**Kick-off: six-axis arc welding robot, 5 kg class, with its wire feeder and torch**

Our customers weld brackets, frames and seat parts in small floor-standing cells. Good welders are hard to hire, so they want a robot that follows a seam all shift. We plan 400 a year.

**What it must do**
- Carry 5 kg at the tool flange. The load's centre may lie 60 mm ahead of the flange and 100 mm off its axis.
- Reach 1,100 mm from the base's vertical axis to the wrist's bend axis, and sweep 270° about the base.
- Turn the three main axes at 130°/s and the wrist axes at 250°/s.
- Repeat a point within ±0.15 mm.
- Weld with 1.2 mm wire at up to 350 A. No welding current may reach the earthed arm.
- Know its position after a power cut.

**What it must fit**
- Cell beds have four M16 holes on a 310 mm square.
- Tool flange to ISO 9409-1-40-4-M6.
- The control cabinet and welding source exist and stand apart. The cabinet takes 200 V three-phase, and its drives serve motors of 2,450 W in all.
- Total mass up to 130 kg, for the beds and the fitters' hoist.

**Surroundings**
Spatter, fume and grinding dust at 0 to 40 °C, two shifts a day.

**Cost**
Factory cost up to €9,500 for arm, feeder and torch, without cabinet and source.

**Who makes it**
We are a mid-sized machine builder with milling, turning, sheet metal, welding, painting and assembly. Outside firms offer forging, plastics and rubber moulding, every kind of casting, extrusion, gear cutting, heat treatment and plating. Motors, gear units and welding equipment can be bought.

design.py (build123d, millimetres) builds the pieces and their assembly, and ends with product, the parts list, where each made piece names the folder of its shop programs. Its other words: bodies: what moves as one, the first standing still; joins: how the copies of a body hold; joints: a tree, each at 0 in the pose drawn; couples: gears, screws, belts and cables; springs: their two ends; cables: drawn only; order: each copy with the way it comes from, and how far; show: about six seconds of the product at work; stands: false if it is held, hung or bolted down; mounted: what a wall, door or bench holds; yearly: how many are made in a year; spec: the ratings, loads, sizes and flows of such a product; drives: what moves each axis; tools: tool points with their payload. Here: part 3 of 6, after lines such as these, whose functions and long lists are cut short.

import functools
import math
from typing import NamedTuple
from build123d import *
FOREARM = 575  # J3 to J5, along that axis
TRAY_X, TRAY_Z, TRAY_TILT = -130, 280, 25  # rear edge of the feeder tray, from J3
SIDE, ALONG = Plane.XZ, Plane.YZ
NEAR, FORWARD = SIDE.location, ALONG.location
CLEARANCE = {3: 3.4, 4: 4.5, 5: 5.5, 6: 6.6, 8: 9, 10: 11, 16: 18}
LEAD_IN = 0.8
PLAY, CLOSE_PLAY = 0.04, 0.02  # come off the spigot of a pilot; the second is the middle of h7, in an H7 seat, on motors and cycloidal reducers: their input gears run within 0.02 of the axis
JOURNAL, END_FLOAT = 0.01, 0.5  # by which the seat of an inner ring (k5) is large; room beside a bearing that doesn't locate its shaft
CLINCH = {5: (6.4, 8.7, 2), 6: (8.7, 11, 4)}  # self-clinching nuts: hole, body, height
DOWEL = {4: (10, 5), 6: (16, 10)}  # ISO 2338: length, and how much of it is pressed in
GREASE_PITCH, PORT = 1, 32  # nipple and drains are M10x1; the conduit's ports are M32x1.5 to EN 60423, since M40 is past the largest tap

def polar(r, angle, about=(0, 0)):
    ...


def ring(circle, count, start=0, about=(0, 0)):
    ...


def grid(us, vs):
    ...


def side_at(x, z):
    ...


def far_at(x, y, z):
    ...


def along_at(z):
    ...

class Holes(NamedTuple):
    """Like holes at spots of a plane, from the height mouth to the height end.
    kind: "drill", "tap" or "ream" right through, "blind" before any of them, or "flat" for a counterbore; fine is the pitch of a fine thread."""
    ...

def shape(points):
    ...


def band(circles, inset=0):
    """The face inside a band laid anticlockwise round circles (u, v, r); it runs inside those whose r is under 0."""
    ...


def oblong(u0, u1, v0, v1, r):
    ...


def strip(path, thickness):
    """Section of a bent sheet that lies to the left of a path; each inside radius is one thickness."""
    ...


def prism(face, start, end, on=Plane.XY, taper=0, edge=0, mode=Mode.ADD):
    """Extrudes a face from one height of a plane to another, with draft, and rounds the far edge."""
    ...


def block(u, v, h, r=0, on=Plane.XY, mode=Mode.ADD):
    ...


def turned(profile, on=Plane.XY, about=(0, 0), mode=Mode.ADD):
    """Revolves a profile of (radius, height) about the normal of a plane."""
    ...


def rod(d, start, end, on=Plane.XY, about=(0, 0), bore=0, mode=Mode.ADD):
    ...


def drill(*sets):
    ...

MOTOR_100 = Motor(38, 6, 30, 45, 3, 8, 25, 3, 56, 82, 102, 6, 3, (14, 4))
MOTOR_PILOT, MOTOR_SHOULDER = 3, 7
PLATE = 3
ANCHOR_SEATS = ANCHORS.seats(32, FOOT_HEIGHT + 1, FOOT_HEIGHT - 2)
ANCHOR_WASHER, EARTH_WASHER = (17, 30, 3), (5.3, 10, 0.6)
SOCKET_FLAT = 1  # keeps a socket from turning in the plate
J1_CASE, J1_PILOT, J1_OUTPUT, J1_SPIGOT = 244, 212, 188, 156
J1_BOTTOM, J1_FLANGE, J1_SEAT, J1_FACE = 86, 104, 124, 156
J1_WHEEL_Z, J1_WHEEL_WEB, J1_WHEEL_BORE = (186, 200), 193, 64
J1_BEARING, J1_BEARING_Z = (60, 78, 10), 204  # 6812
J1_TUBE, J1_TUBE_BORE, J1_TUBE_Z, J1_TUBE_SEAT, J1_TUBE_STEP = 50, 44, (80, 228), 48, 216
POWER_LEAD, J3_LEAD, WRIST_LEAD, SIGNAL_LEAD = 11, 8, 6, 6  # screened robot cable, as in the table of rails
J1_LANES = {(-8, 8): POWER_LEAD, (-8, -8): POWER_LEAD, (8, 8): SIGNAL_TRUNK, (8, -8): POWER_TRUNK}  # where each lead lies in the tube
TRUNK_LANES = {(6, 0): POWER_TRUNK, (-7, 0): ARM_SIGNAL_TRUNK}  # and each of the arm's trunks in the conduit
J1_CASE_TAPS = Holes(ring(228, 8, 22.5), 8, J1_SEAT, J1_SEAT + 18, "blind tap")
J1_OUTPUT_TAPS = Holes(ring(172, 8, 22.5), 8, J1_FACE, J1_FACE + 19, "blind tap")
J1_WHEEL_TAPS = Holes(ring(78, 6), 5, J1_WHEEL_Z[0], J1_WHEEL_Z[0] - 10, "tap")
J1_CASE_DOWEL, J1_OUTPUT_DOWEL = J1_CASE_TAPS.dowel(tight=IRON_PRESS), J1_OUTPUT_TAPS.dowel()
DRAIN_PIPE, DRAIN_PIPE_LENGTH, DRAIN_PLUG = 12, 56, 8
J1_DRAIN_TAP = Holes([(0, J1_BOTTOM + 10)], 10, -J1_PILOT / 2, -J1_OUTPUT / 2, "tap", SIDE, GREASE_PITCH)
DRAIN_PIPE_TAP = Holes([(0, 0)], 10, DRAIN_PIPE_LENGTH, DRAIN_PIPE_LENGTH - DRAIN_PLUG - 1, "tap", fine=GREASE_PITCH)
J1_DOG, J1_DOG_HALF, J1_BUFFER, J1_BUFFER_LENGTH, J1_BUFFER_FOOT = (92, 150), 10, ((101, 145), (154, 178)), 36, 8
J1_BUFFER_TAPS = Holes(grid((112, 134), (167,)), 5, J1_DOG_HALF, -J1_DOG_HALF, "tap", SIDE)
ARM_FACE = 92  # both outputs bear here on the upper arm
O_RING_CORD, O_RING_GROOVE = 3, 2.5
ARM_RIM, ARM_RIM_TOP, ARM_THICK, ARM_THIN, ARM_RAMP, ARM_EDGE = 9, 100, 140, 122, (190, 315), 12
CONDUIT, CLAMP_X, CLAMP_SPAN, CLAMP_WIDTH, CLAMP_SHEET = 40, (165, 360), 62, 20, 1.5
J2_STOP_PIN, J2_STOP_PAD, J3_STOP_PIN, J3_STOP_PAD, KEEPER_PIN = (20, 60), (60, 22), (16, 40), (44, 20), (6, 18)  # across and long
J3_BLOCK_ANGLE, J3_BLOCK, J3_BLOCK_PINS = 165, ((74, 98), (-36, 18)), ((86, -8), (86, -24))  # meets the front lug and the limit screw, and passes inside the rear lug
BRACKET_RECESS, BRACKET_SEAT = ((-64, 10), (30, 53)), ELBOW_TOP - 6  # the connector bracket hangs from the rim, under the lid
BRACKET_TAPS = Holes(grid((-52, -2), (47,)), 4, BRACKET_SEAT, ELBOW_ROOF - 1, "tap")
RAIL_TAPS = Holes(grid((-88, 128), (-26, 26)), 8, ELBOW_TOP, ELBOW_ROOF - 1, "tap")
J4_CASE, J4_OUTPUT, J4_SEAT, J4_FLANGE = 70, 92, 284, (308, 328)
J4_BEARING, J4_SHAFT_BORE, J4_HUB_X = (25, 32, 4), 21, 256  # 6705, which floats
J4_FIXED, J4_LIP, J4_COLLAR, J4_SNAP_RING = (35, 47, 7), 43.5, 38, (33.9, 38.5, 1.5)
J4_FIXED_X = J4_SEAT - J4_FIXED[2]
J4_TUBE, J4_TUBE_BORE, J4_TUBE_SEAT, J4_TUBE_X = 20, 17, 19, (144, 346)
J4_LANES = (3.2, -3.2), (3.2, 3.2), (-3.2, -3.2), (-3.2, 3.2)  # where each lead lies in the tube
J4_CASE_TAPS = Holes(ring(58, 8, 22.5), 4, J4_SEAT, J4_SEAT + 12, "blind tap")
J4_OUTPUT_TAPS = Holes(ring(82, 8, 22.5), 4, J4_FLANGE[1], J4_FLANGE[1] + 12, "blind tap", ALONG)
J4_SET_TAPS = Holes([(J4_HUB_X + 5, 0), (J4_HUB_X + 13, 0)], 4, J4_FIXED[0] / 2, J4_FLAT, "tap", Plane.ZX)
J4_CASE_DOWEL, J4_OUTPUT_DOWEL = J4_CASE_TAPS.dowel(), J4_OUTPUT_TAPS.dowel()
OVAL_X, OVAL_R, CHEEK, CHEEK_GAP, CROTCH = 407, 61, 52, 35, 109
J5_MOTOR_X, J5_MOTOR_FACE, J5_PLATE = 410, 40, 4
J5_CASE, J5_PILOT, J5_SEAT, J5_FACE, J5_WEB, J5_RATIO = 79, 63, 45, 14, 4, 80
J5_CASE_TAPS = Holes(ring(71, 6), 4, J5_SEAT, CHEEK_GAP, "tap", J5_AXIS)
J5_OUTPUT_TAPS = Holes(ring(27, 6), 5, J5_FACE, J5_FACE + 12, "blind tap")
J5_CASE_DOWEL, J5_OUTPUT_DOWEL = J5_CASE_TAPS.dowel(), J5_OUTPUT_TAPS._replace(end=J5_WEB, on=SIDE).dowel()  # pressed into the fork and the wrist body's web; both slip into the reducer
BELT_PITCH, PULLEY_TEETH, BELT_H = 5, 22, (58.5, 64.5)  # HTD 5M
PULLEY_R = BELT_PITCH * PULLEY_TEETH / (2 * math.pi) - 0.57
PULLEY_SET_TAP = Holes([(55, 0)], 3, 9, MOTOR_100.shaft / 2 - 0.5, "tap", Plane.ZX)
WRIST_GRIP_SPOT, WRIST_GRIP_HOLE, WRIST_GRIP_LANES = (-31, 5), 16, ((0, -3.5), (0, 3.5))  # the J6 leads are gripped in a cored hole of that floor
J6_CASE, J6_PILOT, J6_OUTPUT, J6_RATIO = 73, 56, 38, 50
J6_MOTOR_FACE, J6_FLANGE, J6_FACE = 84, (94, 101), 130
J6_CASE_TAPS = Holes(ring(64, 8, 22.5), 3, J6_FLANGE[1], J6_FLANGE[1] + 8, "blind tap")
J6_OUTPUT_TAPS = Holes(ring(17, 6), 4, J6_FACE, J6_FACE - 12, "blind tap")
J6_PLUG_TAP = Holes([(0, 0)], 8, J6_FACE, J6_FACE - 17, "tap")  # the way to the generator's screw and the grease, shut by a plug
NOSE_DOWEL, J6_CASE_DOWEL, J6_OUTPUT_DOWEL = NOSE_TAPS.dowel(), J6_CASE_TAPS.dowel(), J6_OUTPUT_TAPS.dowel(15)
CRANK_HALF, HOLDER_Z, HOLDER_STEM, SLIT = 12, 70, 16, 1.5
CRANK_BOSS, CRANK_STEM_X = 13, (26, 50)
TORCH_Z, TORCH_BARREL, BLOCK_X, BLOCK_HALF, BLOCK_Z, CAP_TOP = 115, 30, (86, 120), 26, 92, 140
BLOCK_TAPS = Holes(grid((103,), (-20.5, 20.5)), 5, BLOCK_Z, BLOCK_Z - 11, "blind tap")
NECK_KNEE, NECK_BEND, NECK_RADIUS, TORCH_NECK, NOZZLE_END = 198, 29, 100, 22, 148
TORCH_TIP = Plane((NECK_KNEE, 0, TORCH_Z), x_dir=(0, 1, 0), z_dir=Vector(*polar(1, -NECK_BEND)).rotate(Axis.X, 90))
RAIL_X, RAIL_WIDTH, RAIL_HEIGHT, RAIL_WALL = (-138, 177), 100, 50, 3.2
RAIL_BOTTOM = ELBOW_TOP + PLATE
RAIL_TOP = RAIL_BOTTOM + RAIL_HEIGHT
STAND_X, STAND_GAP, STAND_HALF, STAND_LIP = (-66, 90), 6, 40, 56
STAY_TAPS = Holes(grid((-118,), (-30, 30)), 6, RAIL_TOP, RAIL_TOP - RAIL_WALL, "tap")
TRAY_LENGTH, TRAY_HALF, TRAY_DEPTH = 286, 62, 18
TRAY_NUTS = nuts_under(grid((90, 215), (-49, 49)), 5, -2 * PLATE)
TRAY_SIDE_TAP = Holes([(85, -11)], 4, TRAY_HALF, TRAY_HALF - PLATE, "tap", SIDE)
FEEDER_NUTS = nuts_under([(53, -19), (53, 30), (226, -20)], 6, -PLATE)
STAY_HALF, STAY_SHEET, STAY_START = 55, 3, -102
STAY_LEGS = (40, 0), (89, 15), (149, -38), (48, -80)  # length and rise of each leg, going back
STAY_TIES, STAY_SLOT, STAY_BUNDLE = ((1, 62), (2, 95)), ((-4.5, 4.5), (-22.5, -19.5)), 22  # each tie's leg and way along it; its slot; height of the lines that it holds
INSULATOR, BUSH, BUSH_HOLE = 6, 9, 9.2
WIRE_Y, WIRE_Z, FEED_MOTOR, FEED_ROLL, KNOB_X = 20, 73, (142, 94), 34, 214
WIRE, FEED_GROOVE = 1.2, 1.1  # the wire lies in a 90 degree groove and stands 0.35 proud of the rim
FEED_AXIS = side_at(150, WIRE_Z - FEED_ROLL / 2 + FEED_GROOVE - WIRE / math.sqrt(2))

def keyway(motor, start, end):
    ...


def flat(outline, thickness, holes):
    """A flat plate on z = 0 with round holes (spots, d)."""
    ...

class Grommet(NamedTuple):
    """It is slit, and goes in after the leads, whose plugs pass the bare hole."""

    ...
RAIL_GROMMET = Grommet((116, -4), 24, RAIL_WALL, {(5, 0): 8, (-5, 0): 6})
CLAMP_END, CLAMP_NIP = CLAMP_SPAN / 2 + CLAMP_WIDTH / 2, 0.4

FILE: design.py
def make_conduit_clamp():
    t, top = CLAMP_SHEET, CONDUIT - CLAMP_NIP
    r = top / 2
    with BuildPart() as clamp:
        prism(shape([(-CLAMP_END, 0), (-r, 0, 2 * t), (-r, top, r), (r, top, r), (r, 0, 2 * t), (CLAMP_END, 0), (CLAMP_END, t), (r + t, t, t), (r + t, top + t, r + t), (-r - t, top + t, r + t), (-r - t, t, t), (-CLAMP_END, t)]), -CLAMP_WIDTH / 2, CLAMP_WIDTH / 2, ALONG)
        prism(band([(0, -CLAMP_SPAN / 2, CLAMP_WIDTH / 2), (0, CLAMP_SPAN / 2, CLAMP_WIDTH / 2)]), -1, 2 * CONDUIT, mode=Mode.INTERSECT)
        drill(Holes(grid((0,), (-CLAMP_SPAN / 2, CLAMP_SPAN / 2)), CLEARANCE[6], t, 0))
    return clamp.part


RAIL_CORNER = 2 * RAIL_WALL
RAIL_HOLES = RAIL_TAPS.clear(RAIL_BOTTOM, RAIL_BOTTOM + RAIL_WALL), Holes(RAIL_TAPS.spots, 16, RAIL_TOP, RAIL_TOP - RAIL_WALL), STAY_TAPS
RAIL_GROMMET_HOLE = Holes([RAIL_GROMMET.spot], RAIL_GROMMET.hole, RAIL_TOP, RAIL_TOP - RAIL_WALL)


def make_feeder_rail():  # box tube 100 x 50 x 3.2
    with BuildPart() as rail:
        with BuildSketch(ALONG.offset(RAIL_X[0])):
            with Locations((0, RAIL_BOTTOM + RAIL_HEIGHT / 2)):
                RectangleRounded(RAIL_WIDTH, RAIL_HEIGHT, RAIL_CORNER)
                RectangleRounded(RAIL_WIDTH - 2 * RAIL_WALL, RAIL_HEIGHT - 2 * RAIL_WALL, RAIL_CORNER - RAIL_WALL, mode=Mode.SUBTRACT)
        extrude(amount=RAIL_X[1] - RAIL_X[0])
        drill(*RAIL_HOLES, RAIL_GROMMET_HOLE)
    return rail.part


def on_tray(x, z):
    """A point of the tray's side view, in the elbow's."""
    u, v = polar(x, TRAY_TILT, polar(z, TRAY_TILT + 90, (TRAY_X, TRAY_Z)))
    return u, v


TRAY_PLANE = Plane(Pos(TRAY_X, 0, TRAY_Z) * Rot(0, -TRAY_TILT, 0))
STAND_LIP_X = tuple((x - TRAY_X - 3 * PLATE * math.sin(math.radians(TRAY_TILT))) / math.cos(math.radians(TRAY_TILT)) for x in STAND_X)
LIP_HOLES = Holes(TRAY_NUTS.spots, CLINCH[TRAY_NUTS.d][0], -PLATE, TRAY_NUTS.mouth, "drill", TRAY_PLANE)


def feeder_cheek():
    """The far side of the feeder's stand: a foot, a slanted wall, and a lip for the tray."""
    t, foot = PLATE, RAIL_TOP + 2 * PLATE
    with BuildPart() as cheek:
        prism(strip([(STAND_GAP, RAIL_TOP), (STAND_HALF, RAIL_TOP), (STAND_HALF, foot + 1)], t), *STAND_X, ALONG)
        prism(shape([(STAND_X[0], foot), (STAND_X[1], foot), on_tray(STAND_LIP_X[1], -3 * t), on_tray(STAND_LIP_X[0], -3 * t)]), t - STAND_HALF, -STAND_HALF, SIDE)
        lip = [(STAND_HALF - t, -3 * t), (STAND_HALF, -3 * t), (STAND_HALF, -2 * t, t), (STAND_LIP, -2 * t), (STAND_LIP, -t), (STAND_HALF - t, -t, 2 * t)]
        prism(shape(lip), *STAND_LIP_X, Plane(TRAY_PLANE.location * FORWARD))
        drill(LIP_HOLES)
    return cheek.part


def make_far_cheek():
    return feeder_cheek()


def make_near_cheek():
    return mirror(feeder_cheek(), Plane.XZ)


TRAY_HOLES = TRAY_NUTS.clear(0, -PLATE), Holes(FEEDER_NUTS.spots, CLINCH[FEEDER_NUTS.d][0], 0, -PLATE), TRAY_SIDE_TAP


def make_feeder_tray():
    with BuildPart() as tray:
        prism(strip([(TRAY_HALF, -TRAY_DEPTH), (TRAY_HALF, 0), (-TRAY_HALF, 0), (-TRAY_HALF, -TRAY_DEPTH)], PLATE), 0, TRAY_LENGTH, ALONG)
        drill(*TRAY_HOLES)
    return tray.part


STAY_PATH = [(STAY_START, RAIL_TOP)]
for length, rise in STAY_LEGS:
    STAY_PATH.append(polar(length, 180 - rise, STAY_PATH[-1]))
STAY_TIE_PLACES = [Pos(STAY_PATH[leg][0], 0, STAY_PATH[leg][1]) * Rot(0, STAY_LEGS[leg][1], 0) * Pos(-along, 0, 0) for leg, along in STAY_TIES]


def make_cable_stay():
    with BuildPart() as stay:
        prism(strip(STAY_PATH[::-1], STAY_SHEET), -STAY_HALF, STAY_HALF, SIDE)
        drill(STAY_TAPS.clear(RAIL_TOP + STAY_SHEET, RAIL_TOP))
        for place in STAY_TIE_PLACES:
            block(*STAY_SLOT, (-1, STAY_SHEET + 1), 1, Plane(place), Mode.SUBTRACT)
    return stay.part


# The connector bracket: its panel faces the hatch, with 14 and more of finger room round each plug. The trunks are gripped in the panel, the leads of J5 and J6 in its tab
BRACKET_SHEET, PANEL, PANEL_SIZE, BRACKET_NECK = 2, far_at(-14, 24, 146), (104, 94), (-62, 8)
BRACKET_TAB_X, BRACKET_TAB_END, BRACKET_TAB_Z, BRACKET_FOOT_END = -72, -38, (143, 179), 52
PAIR_COLUMN, PAIR_ROW, PAIR_POLES = 32, 29, (8, 6)  # power with brake, then encoder
PAIR_SPOTS = [[(PAIR_COLUMN * u, PAIR_ROW * v) for u, v in cells] for cells in (((1, -1), (-1, -1), (1, 1), (0, 1)), ((0, -1), (-1, 0), (1, 0), (0, 0)))]  # J3 to J6
TRUNK_GRIP = Grommet((-PAIR_COLUMN, PAIR_ROW), 30, BRACKET_SHEET, {(-u, v): d for (u, v), d in TRUNK_LANES.items()})
LEAD_GRIP_LANE = 3.6
LEAD_GRIP = Grommet((-23, sum(BRACKET_TAB_Z) / 2), 22, BRACKET_SHEET, dict.fromkeys(grid(*[(LEAD_GRIP_LANE, -LEAD_GRIP_LANE)] * 2), WRIST_LEAD))
POLE, HOUSING, HOUSING_HALF, TRUNK_PLUG_END, EAR, BARB = 4.2, 9.6, 12, 22, 2, 0.6  # Molex Mini-Fit Jr.: pitch, height and half length of a housing, and its snap ears


def housing_width(poles):
    return POLE * poles / 2 + 1.2


def cut_out(poles):
    """The hole that a housing snaps into, with a notch for its catch."""
    u, v = housing_width(poles) / 2 + EAR + 0.1, HOUSING / 2 + 0.2
    return shape([(-u, -v), (u, -v), (u, v), (2.2, v), (2.2, v + 1.5), (-2.2, v + 1.5), (-2.2, v), (-u, v)])


def bracket_panel():
    """The flat middle of the bracket, as far as its two bends."""
    x, z, knee = PANEL.origin.X, PANEL.origin.Z, 2 * BRACKET_SHEET
    (left, right), (low, high), top = (x - BRACKET_TAB_X - knee - 2, -PANEL_SIZE[0] / 2), (-PANEL_SIZE[1] / 2, PANEL_SIZE[1] / 2), BRACKET_SEAT - BRACKET_SHEET - z
    with BuildSketch(mode=Mode.PRIVATE) as sheet:
        add(shape([(right, low, 4), (left, low, 4), (left, BRACKET_TAB_Z[0] - z), (left + 2, BRACKET_TAB_Z[0] - z), (left + 2, BRACKET_TAB_Z[1] - z), (left, BRACKET_TAB_Z[1] - z), (left, high),
                   (x - BRACKET_NECK[0], high), (x - BRACKET_NECK[0], top), (x - BRACKET_NECK[1], top), (x - BRACKET_NECK[1], high + 2), (right, high + 2, 4)]))
        for poles, spots in zip(PAIR_POLES, PAIR_SPOTS):
            add([Pos(*spot) * cut_out(poles) for spot in spots], mode=Mode.SUBTRACT)
        with Locations(TRUNK_GRIP.spot):
            Circle(TRUNK_GRIP.hole / 2, mode=Mode.SUBTRACT)
    return sheet.face()


def make_connector_bracket():
    t, front = BRACKET_SHEET, PANEL.origin.Y
    with BuildPart() as bracket:
        prism(bracket_panel(), 0, -t, PANEL)
        prism(strip([(front, BRACKET_SEAT - 2 * t), (front, BRACKET_SEAT), (BRACKET_FOOT_END, BRACKET_SEAT)], t), *BRACKET_NECK, ALONG)
        prism(strip([(BRACKET_TAB_X + 3 * t, front), (BRACKET_TAB_X, front), (BRACKET_TAB_X, BRACKET_TAB_END)], t), *BRACKET_TAB_Z)
        drill(BRACKET_TAPS.clear(BRACKET_SEAT + t, BRACKET_SEAT), Holes([LEAD_GRIP.spot], LEAD_GRIP.hole, BRACKET_TAB_X, BRACKET_TAB_X + t, "drill", ALONG))
    return bracket.part


# ================================================================ bought units, to their catalogue sizes
CAP_HEAD = {3: (5.5, 2.5), 4: (7, 3), 5: (8.5, 4), 6: (10, 5), 8: (13, 6), 10: (16, 8), 16: (24, 14)}  # across, key
BUTTON_HEAD = {3: (5.7, 1.65, 2), 4: (7.6, 2.2, 2.5), 5: (9.5, 2.75, 3), 6: (10.5, 3.3, 4)}  # across, high, key
SET_KEY = {3: 1.5, 4: 2, 6: 3, 8: 4, 10: 5}
GAP = 0.5  # between the fixed and the turning parts of a unit


def hexagon(across_flats):
    return shape(ring(across_flats / math.cos(math.radians(30)), 6))


@functools.cache
def make_screw(standard, d, length):
    shank = [(0, -length), (d / 2, -length, -min(0.6, 0.12 * d)), (d / 2, 0)]
    with BuildPart() as screw:
        if standard == "ISO4762":
            head, key = CAP_HEAD[d]
            turned([*shank, (head / 2, 0), (head / 2, d, -0.09 * d), (0, d)])
            prism(hexagon(key), 0.45 * d, d, mode=Mode.SUBTRACT)
        elif standard == "ISO7380":
            head, high, key = BUTTON_HEAD[d]
            turned([*shank, (head / 2, 0), (head / 2, 0.45 * high, 0.3 * high), (0.27 * head, high), (0, high)])
            prism(hexagon(key), 0.4 * high, high, mode=Mode.SUBTRACT)
        else:
            turned([*shank, (0, 0)])
            prism(hexagon(SET_KEY[d]), -0.39 * length, 0, mode=Mode.SUBTRACT)
    return screw.part


@functools.cache
def make_clinch_nut(d):
    hole, body, height = CLINCH[d]
    with BuildPart() as nut:
        turned([(d / 2, -0.9), (hole / 2, -0.9), (hole / 2, 0), (body / 2, 0), (body / 2, height), (d / 2, height)])
    return nut.part


ANCHOR_GRIP = ANCHOR_SEATS.end + ANCHOR_WASHER[2]


@functools.cache
def make_anchor_bolt():  # ISO 4017 M16; what goes on into the bed is left off
    with BuildPart() as bolt:
        turned([(0, -ANCHOR_GRIP), (8, -ANCHOR_GRIP), (8, 0), (12, 0), (13.9, 1.5), (13.9, 8.5), (12, 10), (0, 10)])
        prism(hexagon(24), -ANCHOR_GRIP, 10, mode=Mode.INTERSECT)
    return bolt.part


@functools.cache
def make_dowel(d, length):
    with BuildPart() as dowel:
        turned([(0, 0), (d / 2, 0, -d / 10), (d / 2, length, -d / 10), (0, length)])
    return dowel.part


DIAMOND_LAND, DIAMOND_ANGLE, DIAMOND_PLAY = 1, 30, 0.01  # the g6 head of a locating pin to DIN 6321 form C


@functools.cache
def make_diamond_pin(d, length):  # its head bears on two lands only, so it clocks a reducer and leaves the centring to the pilot
    shank, head, slope = DOWEL[d][1], (d - DIAMOND_PLAY) / 2, math.tan(math.radians(DIAMOND_ANGLE))
    tip = head + DIAMOND_LAND / 2 / slope
    with BuildPart() as pin:
        turned([(0, 0), (d / 2, 0, -d / 10), (d / 2, shank), (head, shank), (head, length, -d / 10), (0, length)])
        for way in (1, -1):
            prism(shape([(0, tip), (way * tip * slope, 0), (0, -tip), (way * d, -tip), (way * d, tip)]), shank, length, mode=Mode.SUBTRACT)
    return pin.part


PAD_GRIP = 0.4  # by which the holes of the urethane pads are small


def make_stop_pad(pin, pad):
    return make_ring(pin[0] - PAD_GRIP, *pad)


def make_stop_block():
    return flat(band(oblong(*J3_BLOCK[0], *J3_BLOCK[1], 5)), J3_STOP_PAD[1], [([spot], pin[0] - PAD_GRIP) for spot, pin in zip(J3_BLOCK_PINS, (J3_STOP_PIN, KEEPER_PIN))])


@functools.cache
def make_j1_buffer():  # urethane, bonded to a steel foot
    middle = sum(J1_BUFFER[0]) / 2
    taps = J1_BUFFER_TAPS._replace(spots=[(x - middle, z) for x, z in J1_BUFFER_TAPS.spots])
    with BuildPart() as buffer:
        prism(band(oblong(*(x - middle for x in J1_BUFFER[0]), *J1_BUFFER[1], 3)), 0, J1_BUFFER_LENGTH, edge=1.5)
        drill(taps.seats(9, J1_BUFFER_LENGTH, J1_BUFFER_FOOT), taps.clear(J1_BUFFER_FOOT, 0))
    return buffer.part


@functools.cache
def make_ring(inside, outside, width):
    """A washer, a stand-off or a flat seal."""
    with BuildPart() as plain:
        rod(outside, 0, width, bore=inside)
    return plain.part


def bearing_ring(seat, track, width):
    with BuildPart() as race:
        turned([(seat / 2, 0, -0.3), (track / 2, 0), (track / 2, width), (seat / 2, width, -0.3)])
    return race.part


def make_inner_ring(d, outside, width):
    return bearing_ring(d, d + 0.32 * (outside - d), width)


def make_outer_ring(d, outside, width):
    return bearing_ring(outside, d + 0.32 * (outside - d) + 0.2, width)


def make_snap_ring(inside, outside, width):
    with BuildPart() as snap_ring:
        rod(outside, 0, width, bore=inside)
        block((0, outside), (-2, 2), (0, width), mode=Mode.SUBTRACT)
    return snap_ring.part


def make_o_ring(inside, cord):
    with BuildPart() as o_ring:
        Torus((inside + cord) / 2, cord / 2)
    return o_ring.part


@functools.cache
def make_lip_seal(shaft, outside, width):
    with BuildPart() as seal:
        turned([(shaft / 2 - 0.15, 0.5), (shaft / 2 + 1, 0.5), (shaft / 2 + 1.5, width - 1), (outside / 2 - 1, width - 1), (outside / 2 - 1, 0), (outside / 2, 0), (outside / 2, width), (shaft / 2 + 0.6, width)])
    return seal.part


def motor_section(m, start, end):
    """A length of the motor's square body, its corners relieved for the flange screws."""
    relief = CAP_HEAD[m.screw][0] / 2 + 0.6
    corner = m.spots[0][0] - relief
    block(*[(-m.square / 2, m.square / 2)] * 2, (-start, -end))
    for angle in range(0, 360, 90):
        block((corner, m.square), (corner, m.square), (-start, -end), relief, Plane.XY.rotated((0, 0, angle)), Mode.SUBTRACT)
    rod(round(1.19 * m.square), -start, -end, mode=Mode.INTERSECT)

def rotor_profile(m, gap=0):
    """Shaft, magnets, brake disc and code disc; with a gap, the room that they turn in."""
    shaft, core, disc = m.shaft / 2 + gap, 0.25 * m.square + gap, 0.33 * m.square + gap
    brake, code = (m.winding + m.brake) / 2, m.brake + 8
    neck = [(shaft, MOTOR_SHOULDER + gap), (m.shoulder / 2 + gap, MOTOR_SHOULDER + gap)] if m.shoulder else []
    steps = [(shaft, m.reach + gap), *neck, ((m.shoulder or m.shaft) / 2 + gap, -m.flange - 6 + gap), (core, -m.flange - 6 + gap), (core, 6 - m.winding - gap), (shaft, 6 - m.winding - gap)]
    for at, half in ((brake, 2), (code, 0.5)):
        steps += [(shaft, half + gap - at), (disc, half + gap - at), (disc, -half - gap - at), (shaft, -half - gap - at)]
    return [(0, m.reach + gap), *steps[:-1], (0, -code - 0.5 - gap)]


def plug_place(m, lead):
    """Middle of the power plug (0) or of the encoder plug (1), which stand on the motor's +x side."""
    return Vector(m.square / 2 + m.plug / 2, (0.5 - lead) * 0.24 * m.square, -((m.winding + m.brake) / 2, (m.brake + m.length) / 2)[lead])


def motor_plug(m, lead):
    at = plug_place(m, lead)
    block((at.Y - 0.6 * m.plug, at.Y + 0.6 * m.plug), (at.Z - 0.8 * m.plug, at.Z + 0.8 * m.plug), (m.square / 2 - 1, m.square / 2 + m.plug), m.plug / 5, ALONG)


@functools.cache
def make_stator(m):
    with BuildPart() as stator:
        motor_section(m, m.flange, m.winding)
        block(*[(-m.square / 2, m.square / 2)] * 2, (-m.flange, 0), m.square / 2 - m.spots[0][0] + 0.5)
        turned([(0, 0), ((m.pilot - CLOSE_PLAY) / 2, 0), ((m.pilot - CLOSE_PLAY) / 2, MOTOR_PILOT, -0.4), (0, MOTOR_PILOT)])
        turned(rotor_profile(m, GAP), mode=Mode.SUBTRACT)
        rod(m.seal[0], MOTOR_PILOT - m.seal[1], MOTOR_PILOT, mode=Mode.SUBTRACT)
        drill(Holes(m.spots, CLEARANCE[m.screw], 0, -m.flange))
    return stator.part


@functools.cache
def make_brake(m):
    with BuildPart() as brake:
        motor_section(m, m.winding, m.brake)
        motor_plug(m, 0)
        turned(rotor_profile(m, GAP), mode=Mode.SUBTRACT)
    return brake.part


@functools.cache
def make_encoder(m):
    with BuildPart() as encoder:
        motor_section(m, m.brake, m.length)
        turned([(0, -m.brake), (0.6 * m.square, -m.brake), (0.6 * m.square, -m.length, 0.06 * m.square), (0, -m.length)], mode=Mode.INTERSECT)
        motor_plug(m, 1)
        turned(rotor_profile(m, GAP), mode=Mode.SUBTRACT)
    return encoder.part


def shaft_end_tap(m):
    return Holes([(0, 0)], m.end_screw, m.reach, m.reach - 2.6 * m.end_screw, "blind tap")


def shaft_key(m, start, end):
    block((0, m.keyway - 0.3), (0.02 - m.key / 2, m.key / 2 - 0.02), (start, end))


@functools.cache
def make_rotor(m):
    with BuildPart() as rotor:
        turned(rotor_profile(m))
        shaft_key(m, 0.35 * m.reach, m.reach - 2)
        drill(shaft_end_tap(m))
    return rotor.part


def grooved_pilot(d, start, end):
    """Outline of a reducer's pilot from start to end, with its O-ring groove half way."""
    r, middle, way = (d - CLOSE_PLAY) / 2, (start + end) / 2, math.copysign(2, end - start)
    return [(r, start), (r, middle - way), (d / 2 - O_RING_GROOVE, middle - way), (d / 2 - O_RING_GROOVE, middle + way), (r, middle + way), (r, end, -LEAD_IN)]


J1_PILOT_Z, J1_OUTPUT_SEAT, J1_TUBE_SEAL_Z = (J1_SEAT, J1_SEAT + 16), J1_BOTTOM + 6, J1_BOTTOM + 9


def make_j1_reducer_case():
    with BuildPart() as case:
        turned([(J1_OUTPUT / 2 + GAP, J1_BOTTOM + 2), (J1_PILOT / 2, J1_BOTTOM + 2, -1), (J1_PILOT / 2, J1_FLANGE), (J1_CASE / 2, J1_FLANGE, -1), (J1_CASE / 2, J1_SEAT, -1), *grooved_pilot(J1_PILOT, *J1_PILOT_Z), (J1_OUTPUT / 2 + GAP, J1_PILOT_Z[1])])
        drill(J1_CASE_TAPS.clear(J1_FLANGE, J1_SEAT), J1_CASE_DOWEL.slip(), J1_DRAIN_TAP)
    return case.part


def make_j1_reducer_output():
    with BuildPart() as output:
        turned([(J1_TUBE / 2 + 0.2, J1_BOTTOM), (J1_OUTPUT / 2, J1_BOTTOM, -1), (J1_OUTPUT / 2, J1_FACE, -1), *grooved_pilot(J1_SPIGOT, J1_FACE, J1_FACE + 12), (66, J1_FACE + 12), (66, J1_FACE),
                (J1_WHEEL_BORE / 2 + GAP, J1_FACE), (J1_WHEEL_BORE / 2 + GAP, J1_FLANGE - GAP), (J1_TUBE / 2 + 0.2, J1_FLANGE - GAP, -LEAD_IN)])
        rod(J1_TUBE + 2 * O_RING_GROOVE, J1_TUBE_SEAL_Z - 2, J1_TUBE_SEAL_Z + 2, mode=Mode.SUBTRACT)
        drill(J1_OUTPUT_TAPS.seats(14, J1_BOTTOM, J1_OUTPUT_SEAT), J1_OUTPUT_TAPS.clear(J1_BOTTOM, J1_FACE), J1_OUTPUT_DOWEL.slip())
    return output.part


def make_j1_reducer_input():
    seat, end = (J1_WHEEL_BORE - PLAY) / 2, J1_BEARING_Z + J1_BEARING[2]
    with BuildPart() as sleeve:
        turned([(J1_TUBE / 2 + 1.5, J1_FLANGE), (seat, J1_FLANGE), (seat, J1_WHEEL_TAPS.end), (45, J1_WHEEL_TAPS.end), (45, J1_WHEEL_Z[0]), (seat, J1_WHEEL_Z[0]), (seat, J1_BEARING_Z), ((J1_BEARING[0] + JOURNAL) / 2, J1_BEARING_Z), ((J1_BEARING[0] + JOURNAL) / 2, end, -0.5), (J1_TUBE / 2 + 1.5, end)])
        drill(J1_WHEEL_TAPS)
    return sleeve.part


def make_cycloid_case(unit):
    with BuildPart() as case:
        turned([(unit.output / 2 + GAP, ARM_FACE - 4), (unit.pilot / 2 - 1, ARM_FACE - 4, -1), (unit.pilot / 2 - 1, unit.flange), (unit.case / 2, unit.flange, -1), (unit.case / 2, unit.seat, -0.5), *grooved_pilot(unit.pilot, unit.seat, unit.back), (unit.output / 2 + GAP, unit.back)])
        drill(unit.case_taps.clear(unit.flange, unit.seat), unit.case_dowel.slip())
    return case.part


def make_cycloid_output(unit):
    hole, spigot = unit.motor.shaft * 0.85 + GAP, (unit.spigot - PLAY) / 2
    with BuildPart() as output:
        turned([(hole, unit.back), (unit.output / 2, unit.back, -1), (unit.output / 2, ARM_FACE, -1), (spigot, ARM_FACE), (spigot, ARM_FACE + 5, -LEAD_IN), (hole, ARM_FACE + 5)])
        drill(unit.output_taps, Holes([unit.dowel], 6.05, ARM_FACE, ARM_FACE - 8))
    return output.part


INPUT_END = 10  # the input gear reaches so far past the motor's shaft


def make_input_gear(m):
    with BuildPart() as gear:
        turned([(m.shaft / 2, 6, -0.5), (m.shaft * 0.85, 6, -0.5), (m.shaft * 0.85, m.reach + INPUT_END, -0.5), (CLEARANCE[m.end_screw] / 2, m.reach + INPUT_END), (CLEARANCE[m.end_screw] / 2, m.reach), (m.shaft / 2, m.reach)])
        keyway(m, 0, m.reach)
    return gear.part


def make_j4_reducer_case():
    with BuildPart() as case:
        turned([(J4_LIP / 2, J4_SEAT), ((J4_CASE - PLAY) / 2, J4_SEAT, -0.5), ((J4_CASE - PLAY) / 2, J4_FLANGE[0] - GAP), (17 + GAP, J4_FLANGE[0] - GAP), (17 + GAP, J4_SEAT + 4), (J4_LIP / 2, J4_SEAT + 4)])
        drill(J4_CASE_TAPS, J4_CASE_DOWEL)
    return case.part


def make_j4_reducer_output():
    with BuildPart() as output:
        turned([(J4_SHAFT_BORE / 2, J4_FLANGE[0]), ((J4_OUTPUT - PLAY) / 2, J4_FLANGE[0], -0.5), ((J4_OUTPUT - PLAY) / 2, J4_FLANGE[1], -0.5), (J4_SHAFT_BORE / 2, J4_FLANGE[1])])
        drill(J4_OUTPUT_TAPS.clear(*J4_FLANGE), J4_OUTPUT_DOWEL.slip())
    return output.part


def make_j4_wave_generator():
    hub = (J4_FIXED[0] + JOURNAL) / 2
    with BuildPart() as generator:
        turned([(J4_BEARING[0] / 2, J4_HUB_X, -0.4), (hub, J4_HUB_X, -0.5), (hub, J4_SEAT), (J4_COLLAR / 2, J4_SEAT), (J4_COLLAR / 2, J4_SEAT + 3), (17, J4_SEAT + 3), (17, J4_FLANGE[0] - GAP),
                (J4_SHAFT_BORE / 2, J4_FLANGE[0] - GAP), (J4_SHAFT_BORE / 2, J4_SEAT), (J4_BEARING[0] / 2, J4_SEAT)])
        rod(J4_COLLAR, J4_FIXED_X - J4_SNAP_RING[2] - 0.1, J4_FIXED_X, bore=J4_SNAP_RING[0], mode=Mode.SUBTRACT)
        drill(J4_SET_TAPS)
    return generator.part


def make_j5_reducer_case():
    with BuildPart() as case:
        turned([(22 + GAP, 20), ((J5_PILOT - PLAY) / 2, 20, -0.5), ((J5_PILOT - PLAY) / 2, J5_SEAT), (J5_CASE / 2, J5_SEAT), (J5_CASE / 2, CHEEK, -0.5), (4 + GAP, CHEEK), (4 + GAP, J5_SEAT + GAP), (22 + GAP, J5_SEAT + GAP)])
        drill(J5_CASE_TAPS.clear(CHEEK, J5_SEAT), J5_CASE_DOWEL.slip(through=CHEEK))
    return case.part


def make_j5_reducer_output():
    with BuildPart() as output:
        turned([(0, J5_FACE - 4), ((14 - PLAY) / 2, J5_FACE - 4, -0.5), ((14 - PLAY) / 2, J5_FACE), (22, J5_FACE, -0.5), (22, J5_SEAT), (20 + GAP, J5_SEAT), (20 + GAP, 32), (0, 32)])
        drill(J5_OUTPUT_TAPS, J5_OUTPUT_DOWEL.slip())
    return output.part


def make_j5_wave_generator():
    with BuildPart() as generator:
        turned([(0, 33), (20, 33), (20, J5_SEAT), (4, J5_SEAT), (4, J5_MOTOR_FACE + MOTOR_100.reach, -0.4), (0, J5_MOTOR_FACE + MOTOR_100.reach)])
        shaft_key(MOTOR_100, CHEEK + 1, J5_MOTOR_FACE + MOTOR_100.reach - 2)
    return generator.part


J6_SHAFT_END, J6_ROLLERS = J6_MOTOR_FACE + MOTOR_100.reach, (J6_FACE - 14, J6_FACE - 7)


def make_j6_reducer_case():
    with BuildPart() as case:
        turned([(J6_OUTPUT / 2 + GAP, J6_FLANGE[0]), ((J6_CASE - PLAY) / 2, J6_FLANGE[0], -0.3), ((J6_CASE - PLAY) / 2, J6_FLANGE[1], -0.5), ((J6_PILOT - PLAY) / 2, J6_FLANGE[1]), ((J6_PILOT - PLAY) / 2, J6_FACE - 3, -0.5), (J6_OUTPUT / 2 + GAP, J6_FACE - 3)])
        rod(J6_OUTPUT + 8 + 2 * GAP, J6_ROLLERS[0] - GAP, J6_ROLLERS[1] + GAP, mode=Mode.SUBTRACT)
        drill(J6_CASE_TAPS.clear(*J6_FLANGE), J6_CASE_DOWEL.slip(through=J6_FLANGE[0]))
    return case.part


def make_j6_reducer_output():
    with BuildPart() as output:
        turned([(17 + GAP, J6_FLANGE[0] + 1), ((J6_OUTPUT - PLAY) / 2, J6_FLANGE[0] + 1), ((J6_OUTPUT - PLAY) / 2, J6_FACE, -0.4), (0, J6_FACE), (0, J6_PLUG_TAP.end), (17 + GAP, J6_PLUG_TAP.end)])
        rod(J6_OUTPUT + 8, *J6_ROLLERS, bore=J6_OUTPUT - 1)
        drill(J6_OUTPUT_TAPS, J6_OUTPUT_DOWEL, J6_PLUG_TAP)
    return output.part


def make_j6_wave_generator():
    with BuildPart() as generator:
        turned([(4, J6_FLANGE[0] - 2, -0.4), (10, J6_FLANGE[0] - 2), (10, J6_FLANGE[0] + 2), (17, J6_FLANGE[0] + 2), (17, J6_FLANGE[1] + 2), (10, J6_FLANGE[1] + 2), (10, J6_SHAFT_END + 3), (CLEARANCE[3] / 2, J6_SHAFT_END + 3), (CLEARANCE[3] / 2, J6_SHAFT_END), (4, J6_SHAFT_END)])
        keyway(MOTOR_100, 0, J6_SHAFT_END)
    return generator.part


def make_pulley(flanges):  # the wrist's has no outer flange, so that the belt slides on from the side
    low, high = BELT_H[0] - 0.5, BELT_H[1] + 0.5
    with BuildPart() as pulley:
        rod(2 * PULLEY_R, low, high)
        with BuildSketch(Plane.XY.offset(low)):
            with PolarLocations(PULLEY_R - 0.4, PULLEY_TEETH):
                Circle(1.65)
        extrude(amount=high - low, mode=Mode.SUBTRACT)
        for start in (low - 1, high)[:flanges]:
            rod(2 * PULLEY_R + 5, start, start + 1)
        rod(2 * PULLEY_SET_TAP.mouth, CHEEK + GAP, low - 1)
        rod(MOTOR_100.shaft, CHEEK, high + 1, mode=Mode.SUBTRACT)
        keyway(MOTOR_100, CHEEK, high + 1)
        drill(PULLEY_SET_TAP)
    return pulley.part


def make_belt():
    span = FOREARM - J5_MOTOR_X
    wheels = [(0, 0, PULLEY_R), (span, 0, PULLEY_R)]
    with BuildPart() as belt:
        with BuildSketch(Plane.XY.offset(BELT_H[0])):
            add(band(wheels, -1.7))
            add(band(wheels), mode=Mode.SUBTRACT)
            with Locations(*grid(range(15, span - 10, BELT_PITCH), (0.1 - PULLEY_R, PULLEY_R - 0.1))):
                Circle(1.45)
        extrude(amount=BELT_H[1] - BELT_H[0])
    return belt.part


def stud(d, length):
    return [(0, -length), (d / 2, -length, -0.6), (d / 2, 0)]


EYEBOLT_STUD, NIPPLE_STUD, FITTING_STUD = 17, 7, 9


@functools.cache
def make_eyebolt():  # DIN 580 M10
    with BuildPart() as eyebolt:
        turned([*stud(10, EYEBOLT_STUD), (12.5, 0), (12.5, 3), (7, 9), (0, 9)])
        with Locations((0, 0, 23.5)):
            Torus(17.5, 4.5, rotation=(0, 90, 0))
    return eyebolt.part


@functools.cache
def make_grease_nipple():
    with BuildPart() as nipple:
        turned([*stud(10, NIPPLE_STUD), (5, 5), (2.4, 7), (2.4, 9), (3.3, 10.5, 1.5), (2, 13), (0, 13)])
        prism(hexagon(14), 0, 5)
    return nipple.part


def make_drain_pipe():
    with BuildPart() as pipe:
        turned([*stud(J1_DRAIN_TAP.d, NIPPLE_STUD), (DRAIN_PIPE / 2, 0), (DRAIN_PIPE / 2, DRAIN_PIPE_LENGTH), (0, DRAIN_PIPE_LENGTH)])
        prism(hexagon(14), DRAIN_PIPE_LENGTH - 10, DRAIN_PIPE_LENGTH)
        drill(Holes([(0, 0)], 6, DRAIN_PIPE_LENGTH, -NIPPLE_STUD), DRAIN_PIPE_TAP)
    return pipe.part


FITTING, FITTING_BORE, FITTING_LENGTH = 48, 26, 24
FITTING_GRIP, FITTING_GRIP_H, GLAND_LENGTH, GLAND_LANES = 33, (4, 20), 26, {(0, -3.5): POWER_LEAD, (0, 6.5): SIGNAL_LEAD}
FITTING_KNEE, FITTING_TURN, FITTING_LEG = 26, 62, 40  # the angled one: height of its knee, its bend, and the leg after it
FITTING_LEG_PLANE = Plane((0, 0, FITTING_KNEE), x_dir=(0, 1, 0), z_dir=Vector(0, 0, 1).rotate(Axis.Y, FITTING_TURN))


def make_straight_fitting():
    with BuildPart() as fitting:
        turned([*stud(PORT, FITTING_STUD), (FITTING / 2, 0), (FITTING / 2, FITTING_LENGTH, 2), (0, FITTING_LENGTH)])
        prism(hexagon(FITTING + 1), 0, 7)
        rod(FITTING_BORE, -FITTING_STUD, FITTING_LENGTH, mode=Mode.SUBTRACT)
        rod(FITTING_GRIP, FITTING_GRIP_H[0], FITTING_LENGTH, mode=Mode.SUBTRACT)
    return fitting.part


def make_fitting_grip():  # the lower end of the trunks' flexing length
    with BuildPart() as grip:
        turned([(0, FITTING_GRIP_H[0]), (FITTING_GRIP / 2 + 0.3, FITTING_GRIP_H[0], -1), (FITTING_GRIP / 2 + 0.3, FITTING_GRIP_H[1]), (0, FITTING_GRIP_H[1])])
        drill(*(Holes([lane], d, *FITTING_GRIP_H) for lane, d in TRUNK_LANES.items()))
    return grip.part


def make_j1_gland():
    with BuildPart() as gland:
        turned([*stud(PORT, FITTING_STUD), (15, 0), (15, 8), (17, 8), (17, GLAND_LENGTH, 5), (0, GLAND_LENGTH)])
        for flats in ((0, 5), (9, 18)):
            prism(hexagon(36), *flats)
        drill(*(Holes([lane], d, GLAND_LENGTH, -FITTING_STUD) for lane, d in GLAND_LANES.items()))
    return gland.part


def swivel_profile(gap=0):
    """Flange, neck and bead of the base that the angled fitting turns on; with a gap, the room for them."""
    return [(26 + gap, 0), (26 + gap, 5 + gap), (16 + gap, 5 + gap), (16 + gap, 9 - gap), (18 + gap, 9 - gap), (18 + gap, 11.5 + gap), (0, 11.5 + gap)]


def make_swivel_base():
    with BuildPart() as base:
        turned([*stud(PORT, FITTING_STUD), *swivel_profile()])
        rod(FITTING_BORE, -FITTING_STUD, FITTING_KNEE, mode=Mode.SUBTRACT)
    return base.part


def make_angled_fitting():
    """It swivels, and so points at the conduit wherever J3 stands."""
    with BuildPart() as fitting:
        turned([(0, 4), (23, 4), (23, 8), (25, 8), (25, 12, 1), (21, 12), (21, FITTING_KNEE), (0, FITTING_KNEE)])
        with Locations((0, 0, FITTING_KNEE)):
            Sphere(22, rotation=(90, 0, 90))
        rod(42, 0, FITTING_LEG - 8, FITTING_LEG_PLANE)
        prism(hexagon(FITTING), 16, FITTING_LEG - 9, FITTING_LEG_PLANE)
        turned([(0, FITTING_LEG - 9), (FITTING / 2 - 0.5, FITTING_LEG - 9), (FITTING / 2 - 1.5, FITTING_LEG, 2), (0, FITTING_LEG)], FITTING_LEG_PLANE)
        turned([(0, 0), *swivel_profile(0.05)], mode=Mode.SUBTRACT)
        rod(FITTING_BORE + 6, 0, FITTING_LEG, FITTING_LEG_PLANE, mode=Mode.SUBTRACT)
        rod(FITTING_BORE + 4, 0, FITTING_KNEE, mode=Mode.SUBTRACT)
        with Locations((0, 0, FITTING_KNEE)):
            Sphere(18, rotation=(90, 0, 90), mode=Mode.SUBTRACT)
    return fitting.part


CONDUIT_WALL, CONDUIT_RIB, CONDUIT_PITCH = 1.2, 2, 5
CONDUIT_PATH = [Vector(x, -h - CONDUIT / 2, z) for x, h, z in ((64, 177, 0), (105, ARM_THICK, 0), (205, ARM_THICK, 0), (332, ARM_THIN, 0), (400, ARM_THIN, 0), (440, ARM_THIN + 5, 9))]
CONDUIT_BEND, CONDUIT_KNEE = 125, ((532, -147, 12), (1, 0, -0.15))  # the knee of the upper loop


def conduit_line():
    return FilletPolyline(*CONDUIT_PATH, radius=CONDUIT_BEND, mode=Mode.PRIVATE).wire()


def make_conduit():
    """The length of corrugated conduit that lies on the upper arm; its two loops, which flex, are among the cables."""
    line = conduit_line()
    count = 2 * round(line.length / CONDUIT_PITCH)
    planes = [Plane(line @ (k / count), x_dir=(line % (k / count)).cross(Vector(0, 0, 1)), z_dir=line % (k / count)) for k in range(count + 1)]
    rings = lambda d: [Face(Wire.make_circle(d / 2 - CONDUIT_RIB * (k % 2), plane)) for k, plane in enumerate(planes)]
    with BuildPart() as conduit:
        loft(rings(CONDUIT), ruled=True, clean=False)
        loft(rings(CONDUIT - 2 * CONDUIT_WALL), ruled=True, clean=False, mode=Mode.SUBTRACT)
    return conduit.part


SOCKET_REACH, SOCKET_BACK, PLUG_LENGTH = 16, 32, 62


def connector_key(c, play, mode):
    block((c.thread / 2 - 4.5 - play, c.thread / 2 - 2), (-1 - play, 1 + play), (5, SOCKET_REACH - 1 + play), on=Plane.XY.rotated((0, 0, c.key)), mode=mode)


def make_socket(c):
    r = c.thread / 2
    with BuildPart() as socket:
        turned([(0, -SOCKET_BACK), (r - 2, -SOCKET_BACK, -1), (r - 2, -12), *stud(c.thread, 12)[1:], (r + 4, 0), (r + 4, 3), (r, 3), (r, SOCKET_REACH, -0.6), (r - 3, SOCKET_REACH), (r - 3, 6), (0, 6)])
        block((-r, r), (-r, SOCKET_FLAT - r), (-SOCKET_BACK, 0), mode=Mode.SUBTRACT)
        connector_key(c, 0, Mode.ADD)
    return socket.part


def make_socket_nut(c):
    with BuildPart() as nut:
        prism(hexagon(c.thread + 6), 0, 5)
        rod(c.thread, 0, 5, mode=Mode.SUBTRACT)
    return nut.part


def make_plug(c):
    r = c.thread / 2
    with BuildPart() as plug:
        turned([(r, 5), (r + 4, 5, -1), (r + 4, 22, -1), (r + 1, 22), (r + 1, 30), (r + 2.5, 30), (r + 2.5, 42, -1), (r - 0.5, 42), (r - 0.5, 50), (r + 1, 50), (r + 1, PLUG_LENGTH, -1), (0, PLUG_LENGTH),
                (0, 7), (r - 3.1, 7, -0.5), (r - 3.1, SOCKET_REACH), (r, SOCKET_REACH)])
        connector_key(c, 0.1, Mode.SUBTRACT)
    return plug.part


def make_earth_lug():
    with BuildPart() as lug:
        prism(band([(0, 0, 5), (12, 0, 3)]), 0, 1)
        rod(6, 0, 14, about=(12, 0))
        rod(5.3, 0, 1, mode=Mode.SUBTRACT)
    return lug.part


def make_grommet(g):
    r = g.hole / 2
    with BuildPart() as grommet:
        turned([(0, -2), (r + 2, -2, -0.8), (r + 2, 0), (r, 0), (r, g.sheet), (r + 2, g.sheet), (r + 2, g.sheet + 2, -0.8), (0, g.sheet + 2)])
        drill(*(Holes([lane], d, g.sheet + 2, -2) for lane, d in g.lanes.items()))
    return grommet.part


def make_harness_grip():  # takes the weight and the twist of the leads that hang in J1
    with BuildPart() as grip:
        turned([(0, -12), (J1_TUBE_BORE / 2 + 0.3, -12, -1), (J1_TUBE_BORE / 2 + 0.3, 0), (J1_TUBE_SEAT / 2 - 0.3, 0), (J1_TUBE_SEAT / 2 - 0.3, 2), (0, 2)])
        drill(*(Holes([lane], d, 2, -12) for lane, d in J1_LANES.items()))
    return grip.part


def tube_end(holes):
    with BuildPart() as end:
        turned([(0, -6), (J4_TUBE_BORE / 2 + 0.2, -6, -0.4), (J4_TUBE_BORE / 2 + 0.2, 0), (J4_TUBE_SEAT / 2 - 0.3, 0), (J4_TUBE_SEAT / 2 - 0.3, 2), (0, 2)])
        drill(holes)
    return end.part


def make_tube_grommet():  # the wrist leads turn freely in it, and so twist along the whole tube and back to the connector bracket
    return tube_end(Holes([(0, 0)], J4_TUBE_BORE - 1.4, 2, -6))


def make_tube_grip():  # holds them at the front end of that length
    return tube_end(Holes(J4_LANES, WRIST_LEAD, 2, -6))


def make_wrist_grip():  # keeps the twist of J5 off the J6 motor's plugs
    r = WRIST_GRIP_HOLE / 2
    with BuildPart() as grip:
        turned([(0, -8), (r + 0.6, -8, -0.9), (r + 0.6, 0), (r + 2, 0), (r + 2, 2), (0, 2)])
        drill(Holes(WRIST_GRIP_LANES, WRIST_LEAD, 2, -8))
    return grip.part


@functools.cache
def make_stay_tie():
    """It goes through a slot of the stay, over one thick line and two thin ones, and round the stay's edge."""
    near, far, top, t = -STAY_HALF, STAY_SLOT[1][0], STAY_SHEET + STAY_BUNDLE, 1.5
    with BuildPart() as tie:
        prism(shape([(near - t, -t, t), (far + t, -t, t), (far + t, top + t, 5 + t), (near - t, top + t, 5 + t)]), -3.8, 3.8, ALONG)
        prism(shape([(near, 0), (far, 0), (far, top, 5), (near, top, 5)]), -3.8, 3.8, ALONG, mode=Mode.SUBTRACT)
        block((near - 7, near - 0.5), (5, 13), (-5, 5), 1, ALONG)
    return tie.part


@functools.cache
def make_cable_tie(bore, width):
    head = width / 2 + 1.2
    with BuildPart() as tie:
        rod(bore + 3, -width / 2, width / 2, bore=bore)
        block((bore / 2 + 1.4, bore / 2 + head + 2.5), (1 - head, head - 1), (-width / 2, width / 2), 0.5)
        block((bore / 2 + 1.6, bore / 2 + head + 2.5), (1 - head, head - 1), (-head, head), 0.5)
    return tie.part


def silos(poles, size, start, end, mode):
    """Two rows of square contact housings."""
    for spot in grid([POLE * (k + 0.5 - poles / 4) for k in range(poles // 2)], (-POLE / 2, POLE / 2)):
        block(*[(at - size / 2, at + size / 2) for at in spot], (start, end), mode=mode)


@functools.cache
def make_lead_plug(poles):
    """The end of a motor's lead, with the pins. It snaps into the panel from behind"""
    u, v = housing_width(poles) / 2, HOUSING / 2
    with BuildPart() as plug:
        block((-u, u), (-v, v), (-HOUSING_HALF, HOUSING_HALF))
        block((-u - 2 * EAR, u + 2 * EAR), (-2.5, 2.5), (-BRACKET_SHEET - 2, -BRACKET_SHEET))
        for way in (1, -1):
            ear = [(u, 9), (u, 7), (u + EAR - 1, 6), (u + EAR - 1, -1.5), (u + EAR, -1.5), (u + EAR, 0.05), (u + EAR + 0.1 + BARB, 0.05), (u + EAR - 0.2, 6.5)]
            prism(shape([(way * x, z) for x, z in ear]), -2.5, 2.5, SIDE)
        prism(shape([(v, 7), (v + 1.2, 7), (v, 10)]), -1.7, 1.7, ALONG)
        silos(poles, 3.9, 3, HOUSING_HALF, Mode.SUBTRACT)
    return plug.part


@functools.cache
def make_trunk_plug(poles):
    """The end of one branch of a trunk, with the sleeves, which are live"""
    u, v = housing_width(poles) / 2, HOUSING / 2
    with BuildPart() as plug:
        block((-u, u), (-v, v), (HOUSING_HALF, TRUNK_PLUG_END))
        silos(poles, 3.7, 3.5, HOUSING_HALF, Mode.ADD)
        hook = v + 1.2 - BARB
        prism(shape([(v, 15), (v + 1.4, 15), (v + 1.4, 6.95), (hook, 6.95), (hook, 6), (v + 2.4, 4), (v + 2.4, TRUNK_PLUG_END), (v + 1.4, TRUNK_PLUG_END), (v + 1.4, 16.5), (v, 16.5)]), -1.7, 1.7, ALONG)
    return plug.part


HOLDER_X, HOLDER_R = (82, 124), 22


def make_torch_holder():
    """Breakaway holder: a stem on a sprung seat, with a switch that opens the stop circuit in a collision."""
    with BuildPart() as holder:
        turned([(0, CRANK_STEM_X[0] + 1), ((HOLDER_STEM - PLAY) / 2, CRANK_STEM_X[0] + 1, -0.6), ((HOLDER_STEM - PLAY) / 2, CRANK_STEM_X[1]), (11, CRANK_STEM_X[1]), (11, HOLDER_X[0]), (HOLDER_R, HOLDER_X[0], 2), (HOLDER_R, HOLDER_X[1], 2), (6, HOLDER_X[1]), (6, HOLDER_X[1] + 5, 1), (0, HOLDER_X[1] + 5)], along_at(HOLDER_Z))
        block(BLOCK_X, (-BLOCK_HALF, BLOCK_HALF), (HOLDER_Z + 4, BLOCK_Z), 2)
        drill(BLOCK_TAPS)
    return holder.part


def make_holder_boot():
    with BuildPart() as boot:
        turned([(11, 54), (15, 54, 1), (17, 58), (23, 61, 1.5), (20, 65, 1), (24, 68, 1.5), (24, HOLDER_X[0], 1), (11, HOLDER_X[0])], along_at(HOLDER_Z))
    return boot.part


TORCH_BACK, TORCH_NUT, NECK_END = 26, (127, 155), 42
TORCH_GROOVE, TORCH_GROOVE_X = 37, (134, 137)  # a tie lies in it, and holds the nut's rubber cover
NECK_THREAD = Holes([(0, 0)], 16, TORCH_NUT[1], TORCH_NUT[1] - 18, "tap", along_at(TORCH_Z))
TIP_THREAD = Holes([(0, 0)], 10, NECK_END, NECK_END - 10, "tap", TORCH_TIP)
SLEEVE_THREAD = Holes([(0, 0)], 12, NECK_END + 16, 80, "tap", TORCH_TIP)
NOZZLE_THREAD = SLEEVE_THREAD._replace(d=16)


def threaded_end(holes, hollow=0):
    """The stud that screws into these holes."""
    for spot in holes.spots:
        rod(holes.d, holes.mouth, holes.end, holes.on, spot, hollow)


def make_torch_body():
    with BuildPart() as body:
        turned([(3, TORCH_BACK), (19, TORCH_BACK, 2), (18, 80, 2), (TORCH_BARREL / 2, 80), (TORCH_BARREL / 2, TORCH_NUT[0]), (20, TORCH_NUT[0], 1), (20, TORCH_GROOVE_X[0]), *grid((TORCH_GROOVE / 2,), TORCH_GROOVE_X), (20, TORCH_GROOVE_X[1]), (19.5, TORCH_NUT[1], 3), (3, TORCH_NUT[1])], along_at(TORCH_Z))
        drill(NECK_THREAD)
    return body.part


def make_torch_neck():
    with BuildPart() as neck:
        with BuildLine(SIDE):
            FilletPolyline((TORCH_NUT[1], TORCH_Z), (NECK_KNEE, TORCH_Z), polar(NECK_END, -NECK_BEND, (NECK_KNEE, TORCH_Z)), radius=NECK_RADIUS)
        with BuildSketch(along_at(TORCH_Z).offset(TORCH_NUT[1])):
            Circle(TORCH_NECK / 2)
            Circle(3, mode=Mode.SUBTRACT)
        sweep()
        threaded_end(NECK_THREAD, 6)
        drill(TIP_THREAD)
    return neck.part


def make_contact_tip():
    with BuildPart() as tip:
        turned([(0.7, NECK_END), (10, NECK_END), (10, NECK_END + 4), (6, NECK_END + 4), (6, 104), (4, 106), (4, NOZZLE_END - 4), (2.5, NOZZLE_END + 2), (0.7, NOZZLE_END + 2)], TORCH_TIP)
        threaded_end(TIP_THREAD, 1.4)
        rod(6, TIP_THREAD.end, 92, TORCH_TIP, mode=Mode.SUBTRACT)  # the gas leaves by a cross hole inside the nozzle
        rod(4, -7, 7, Plane(TORCH_TIP.from_local_coords((0, 0, 89)), z_dir=TORCH_TIP.x_dir), mode=Mode.SUBTRACT)
    return tip.part


def make_nozzle_insulator():
    """Keeps the welding voltage off the nozzle."""
    with BuildPart() as sleeve:
        rod(19, NECK_END + 4, NOZZLE_THREAD.mouth, TORCH_TIP, bore=SLEEVE_THREAD.d)
        threaded_end(NOZZLE_THREAD, SLEEVE_THREAD.d)
    return sleeve.part


def make_gas_nozzle():
    with BuildPart() as nozzle:
        turned([(8, NOZZLE_THREAD.mouth), (10.5, NOZZLE_THREAD.mouth, -1), (12, 72), (12, 93), (11.2, 94), (12, 95), (12, 128, 60), (10, NOZZLE_END, -0.5), (8, NOZZLE_END), (9.5, 126), (9.5, NOZZLE_THREAD.end), (8, NOZZLE_THREAD.end)], TORCH_TIP)
    return nozzle.part


FEEDER_BASE, GEARBOX_H, OUTLET_X, INLET_X = (INSULATOR, INSULATOR + 10), (-6, 42), (262, 398), -8

WIRE_LINE, MOTOR_AXIS = Plane((0, WIRE_Y, WIRE_Z), x_dir=(0, 1, 0), z_dir=(1, 0, 0)), side_at(*FEED_MOTOR)
ROLL_H = -WIRE_Y - 7, -WIRE_Y + 7
PRESSURE_ROLL, PRESSURE_PIVOT, PRESSURE_PIN = (FEED_AXIS.origin.X, WIRE_Z + (WIRE + FEED_ROLL) / 2), (100, 118), 10
PRESSURE_ARM_H, PRESSURE_PAD, PRESSURE_LIFT = (ROLL_H[0] - 9, ROLL_H[0] - 1), (108, 118), 3
SPRING_WIRE, SPRING_COIL, SPRING_FITTED = 2, 13, 20  # 26.5 long when free, 24 N/mm: 160 N on the arm's end, 360 N on the wire
BRUSHES, MOTOR_GLAND, BRUSH_H = ((-31, 0), (31, 0)), (-4, -29), GEARBOX_H[1] + 31
VALVE_SPOT, TERMINAL_X, TERMINAL_TOP = (250, -14), 238, 42
BUSH_FLANGE, FEEDER_WASHER = 3, (6.4, 18, 1.6)  # the washer spreads the screw's 9 kN to 50 MPa on the bush
BUSH_LENGTH, CUP, CUP_BORE, CUP_HEIGHT = 15, 22, 18.4, 15  # the bush reaches into the insulator, and its capped cup shuts the earthed screw and washer off from the live frame
FEED_MOTOR_TAPS = Holes(ring(133, 6, 15), 4, GEARBOX_H[1], GEARBOX_H[1] - 9, "blind tap", MOTOR_AXIS)
BRUSH_TAPS = Holes(BRUSHES, 10, BRUSH_H, BRUSH_H - 5, "tap", MOTOR_AXIS)
OUTLET_TAP = Holes([(0, 0)], 16, OUTLET_X[0], OUTLET_X[0] - 16, "tap", WIRE_LINE)
VALVE_TAP = Holes([VALVE_SPOT], 10, TERMINAL_TOP, TERMINAL_TOP - 9, "tap")
TENSION_TAP, KNOB_TAP = Holes([(KNOB_X, WIRE_Y)], 6, 96, 84, "tap"), Holes([(KNOB_X, WIRE_Y)], 6, PRESSURE_PAD[1] + PRESSURE_LIFT, 148, "tap")
KNOB_STUD = KNOB_TAP._replace(end=142)
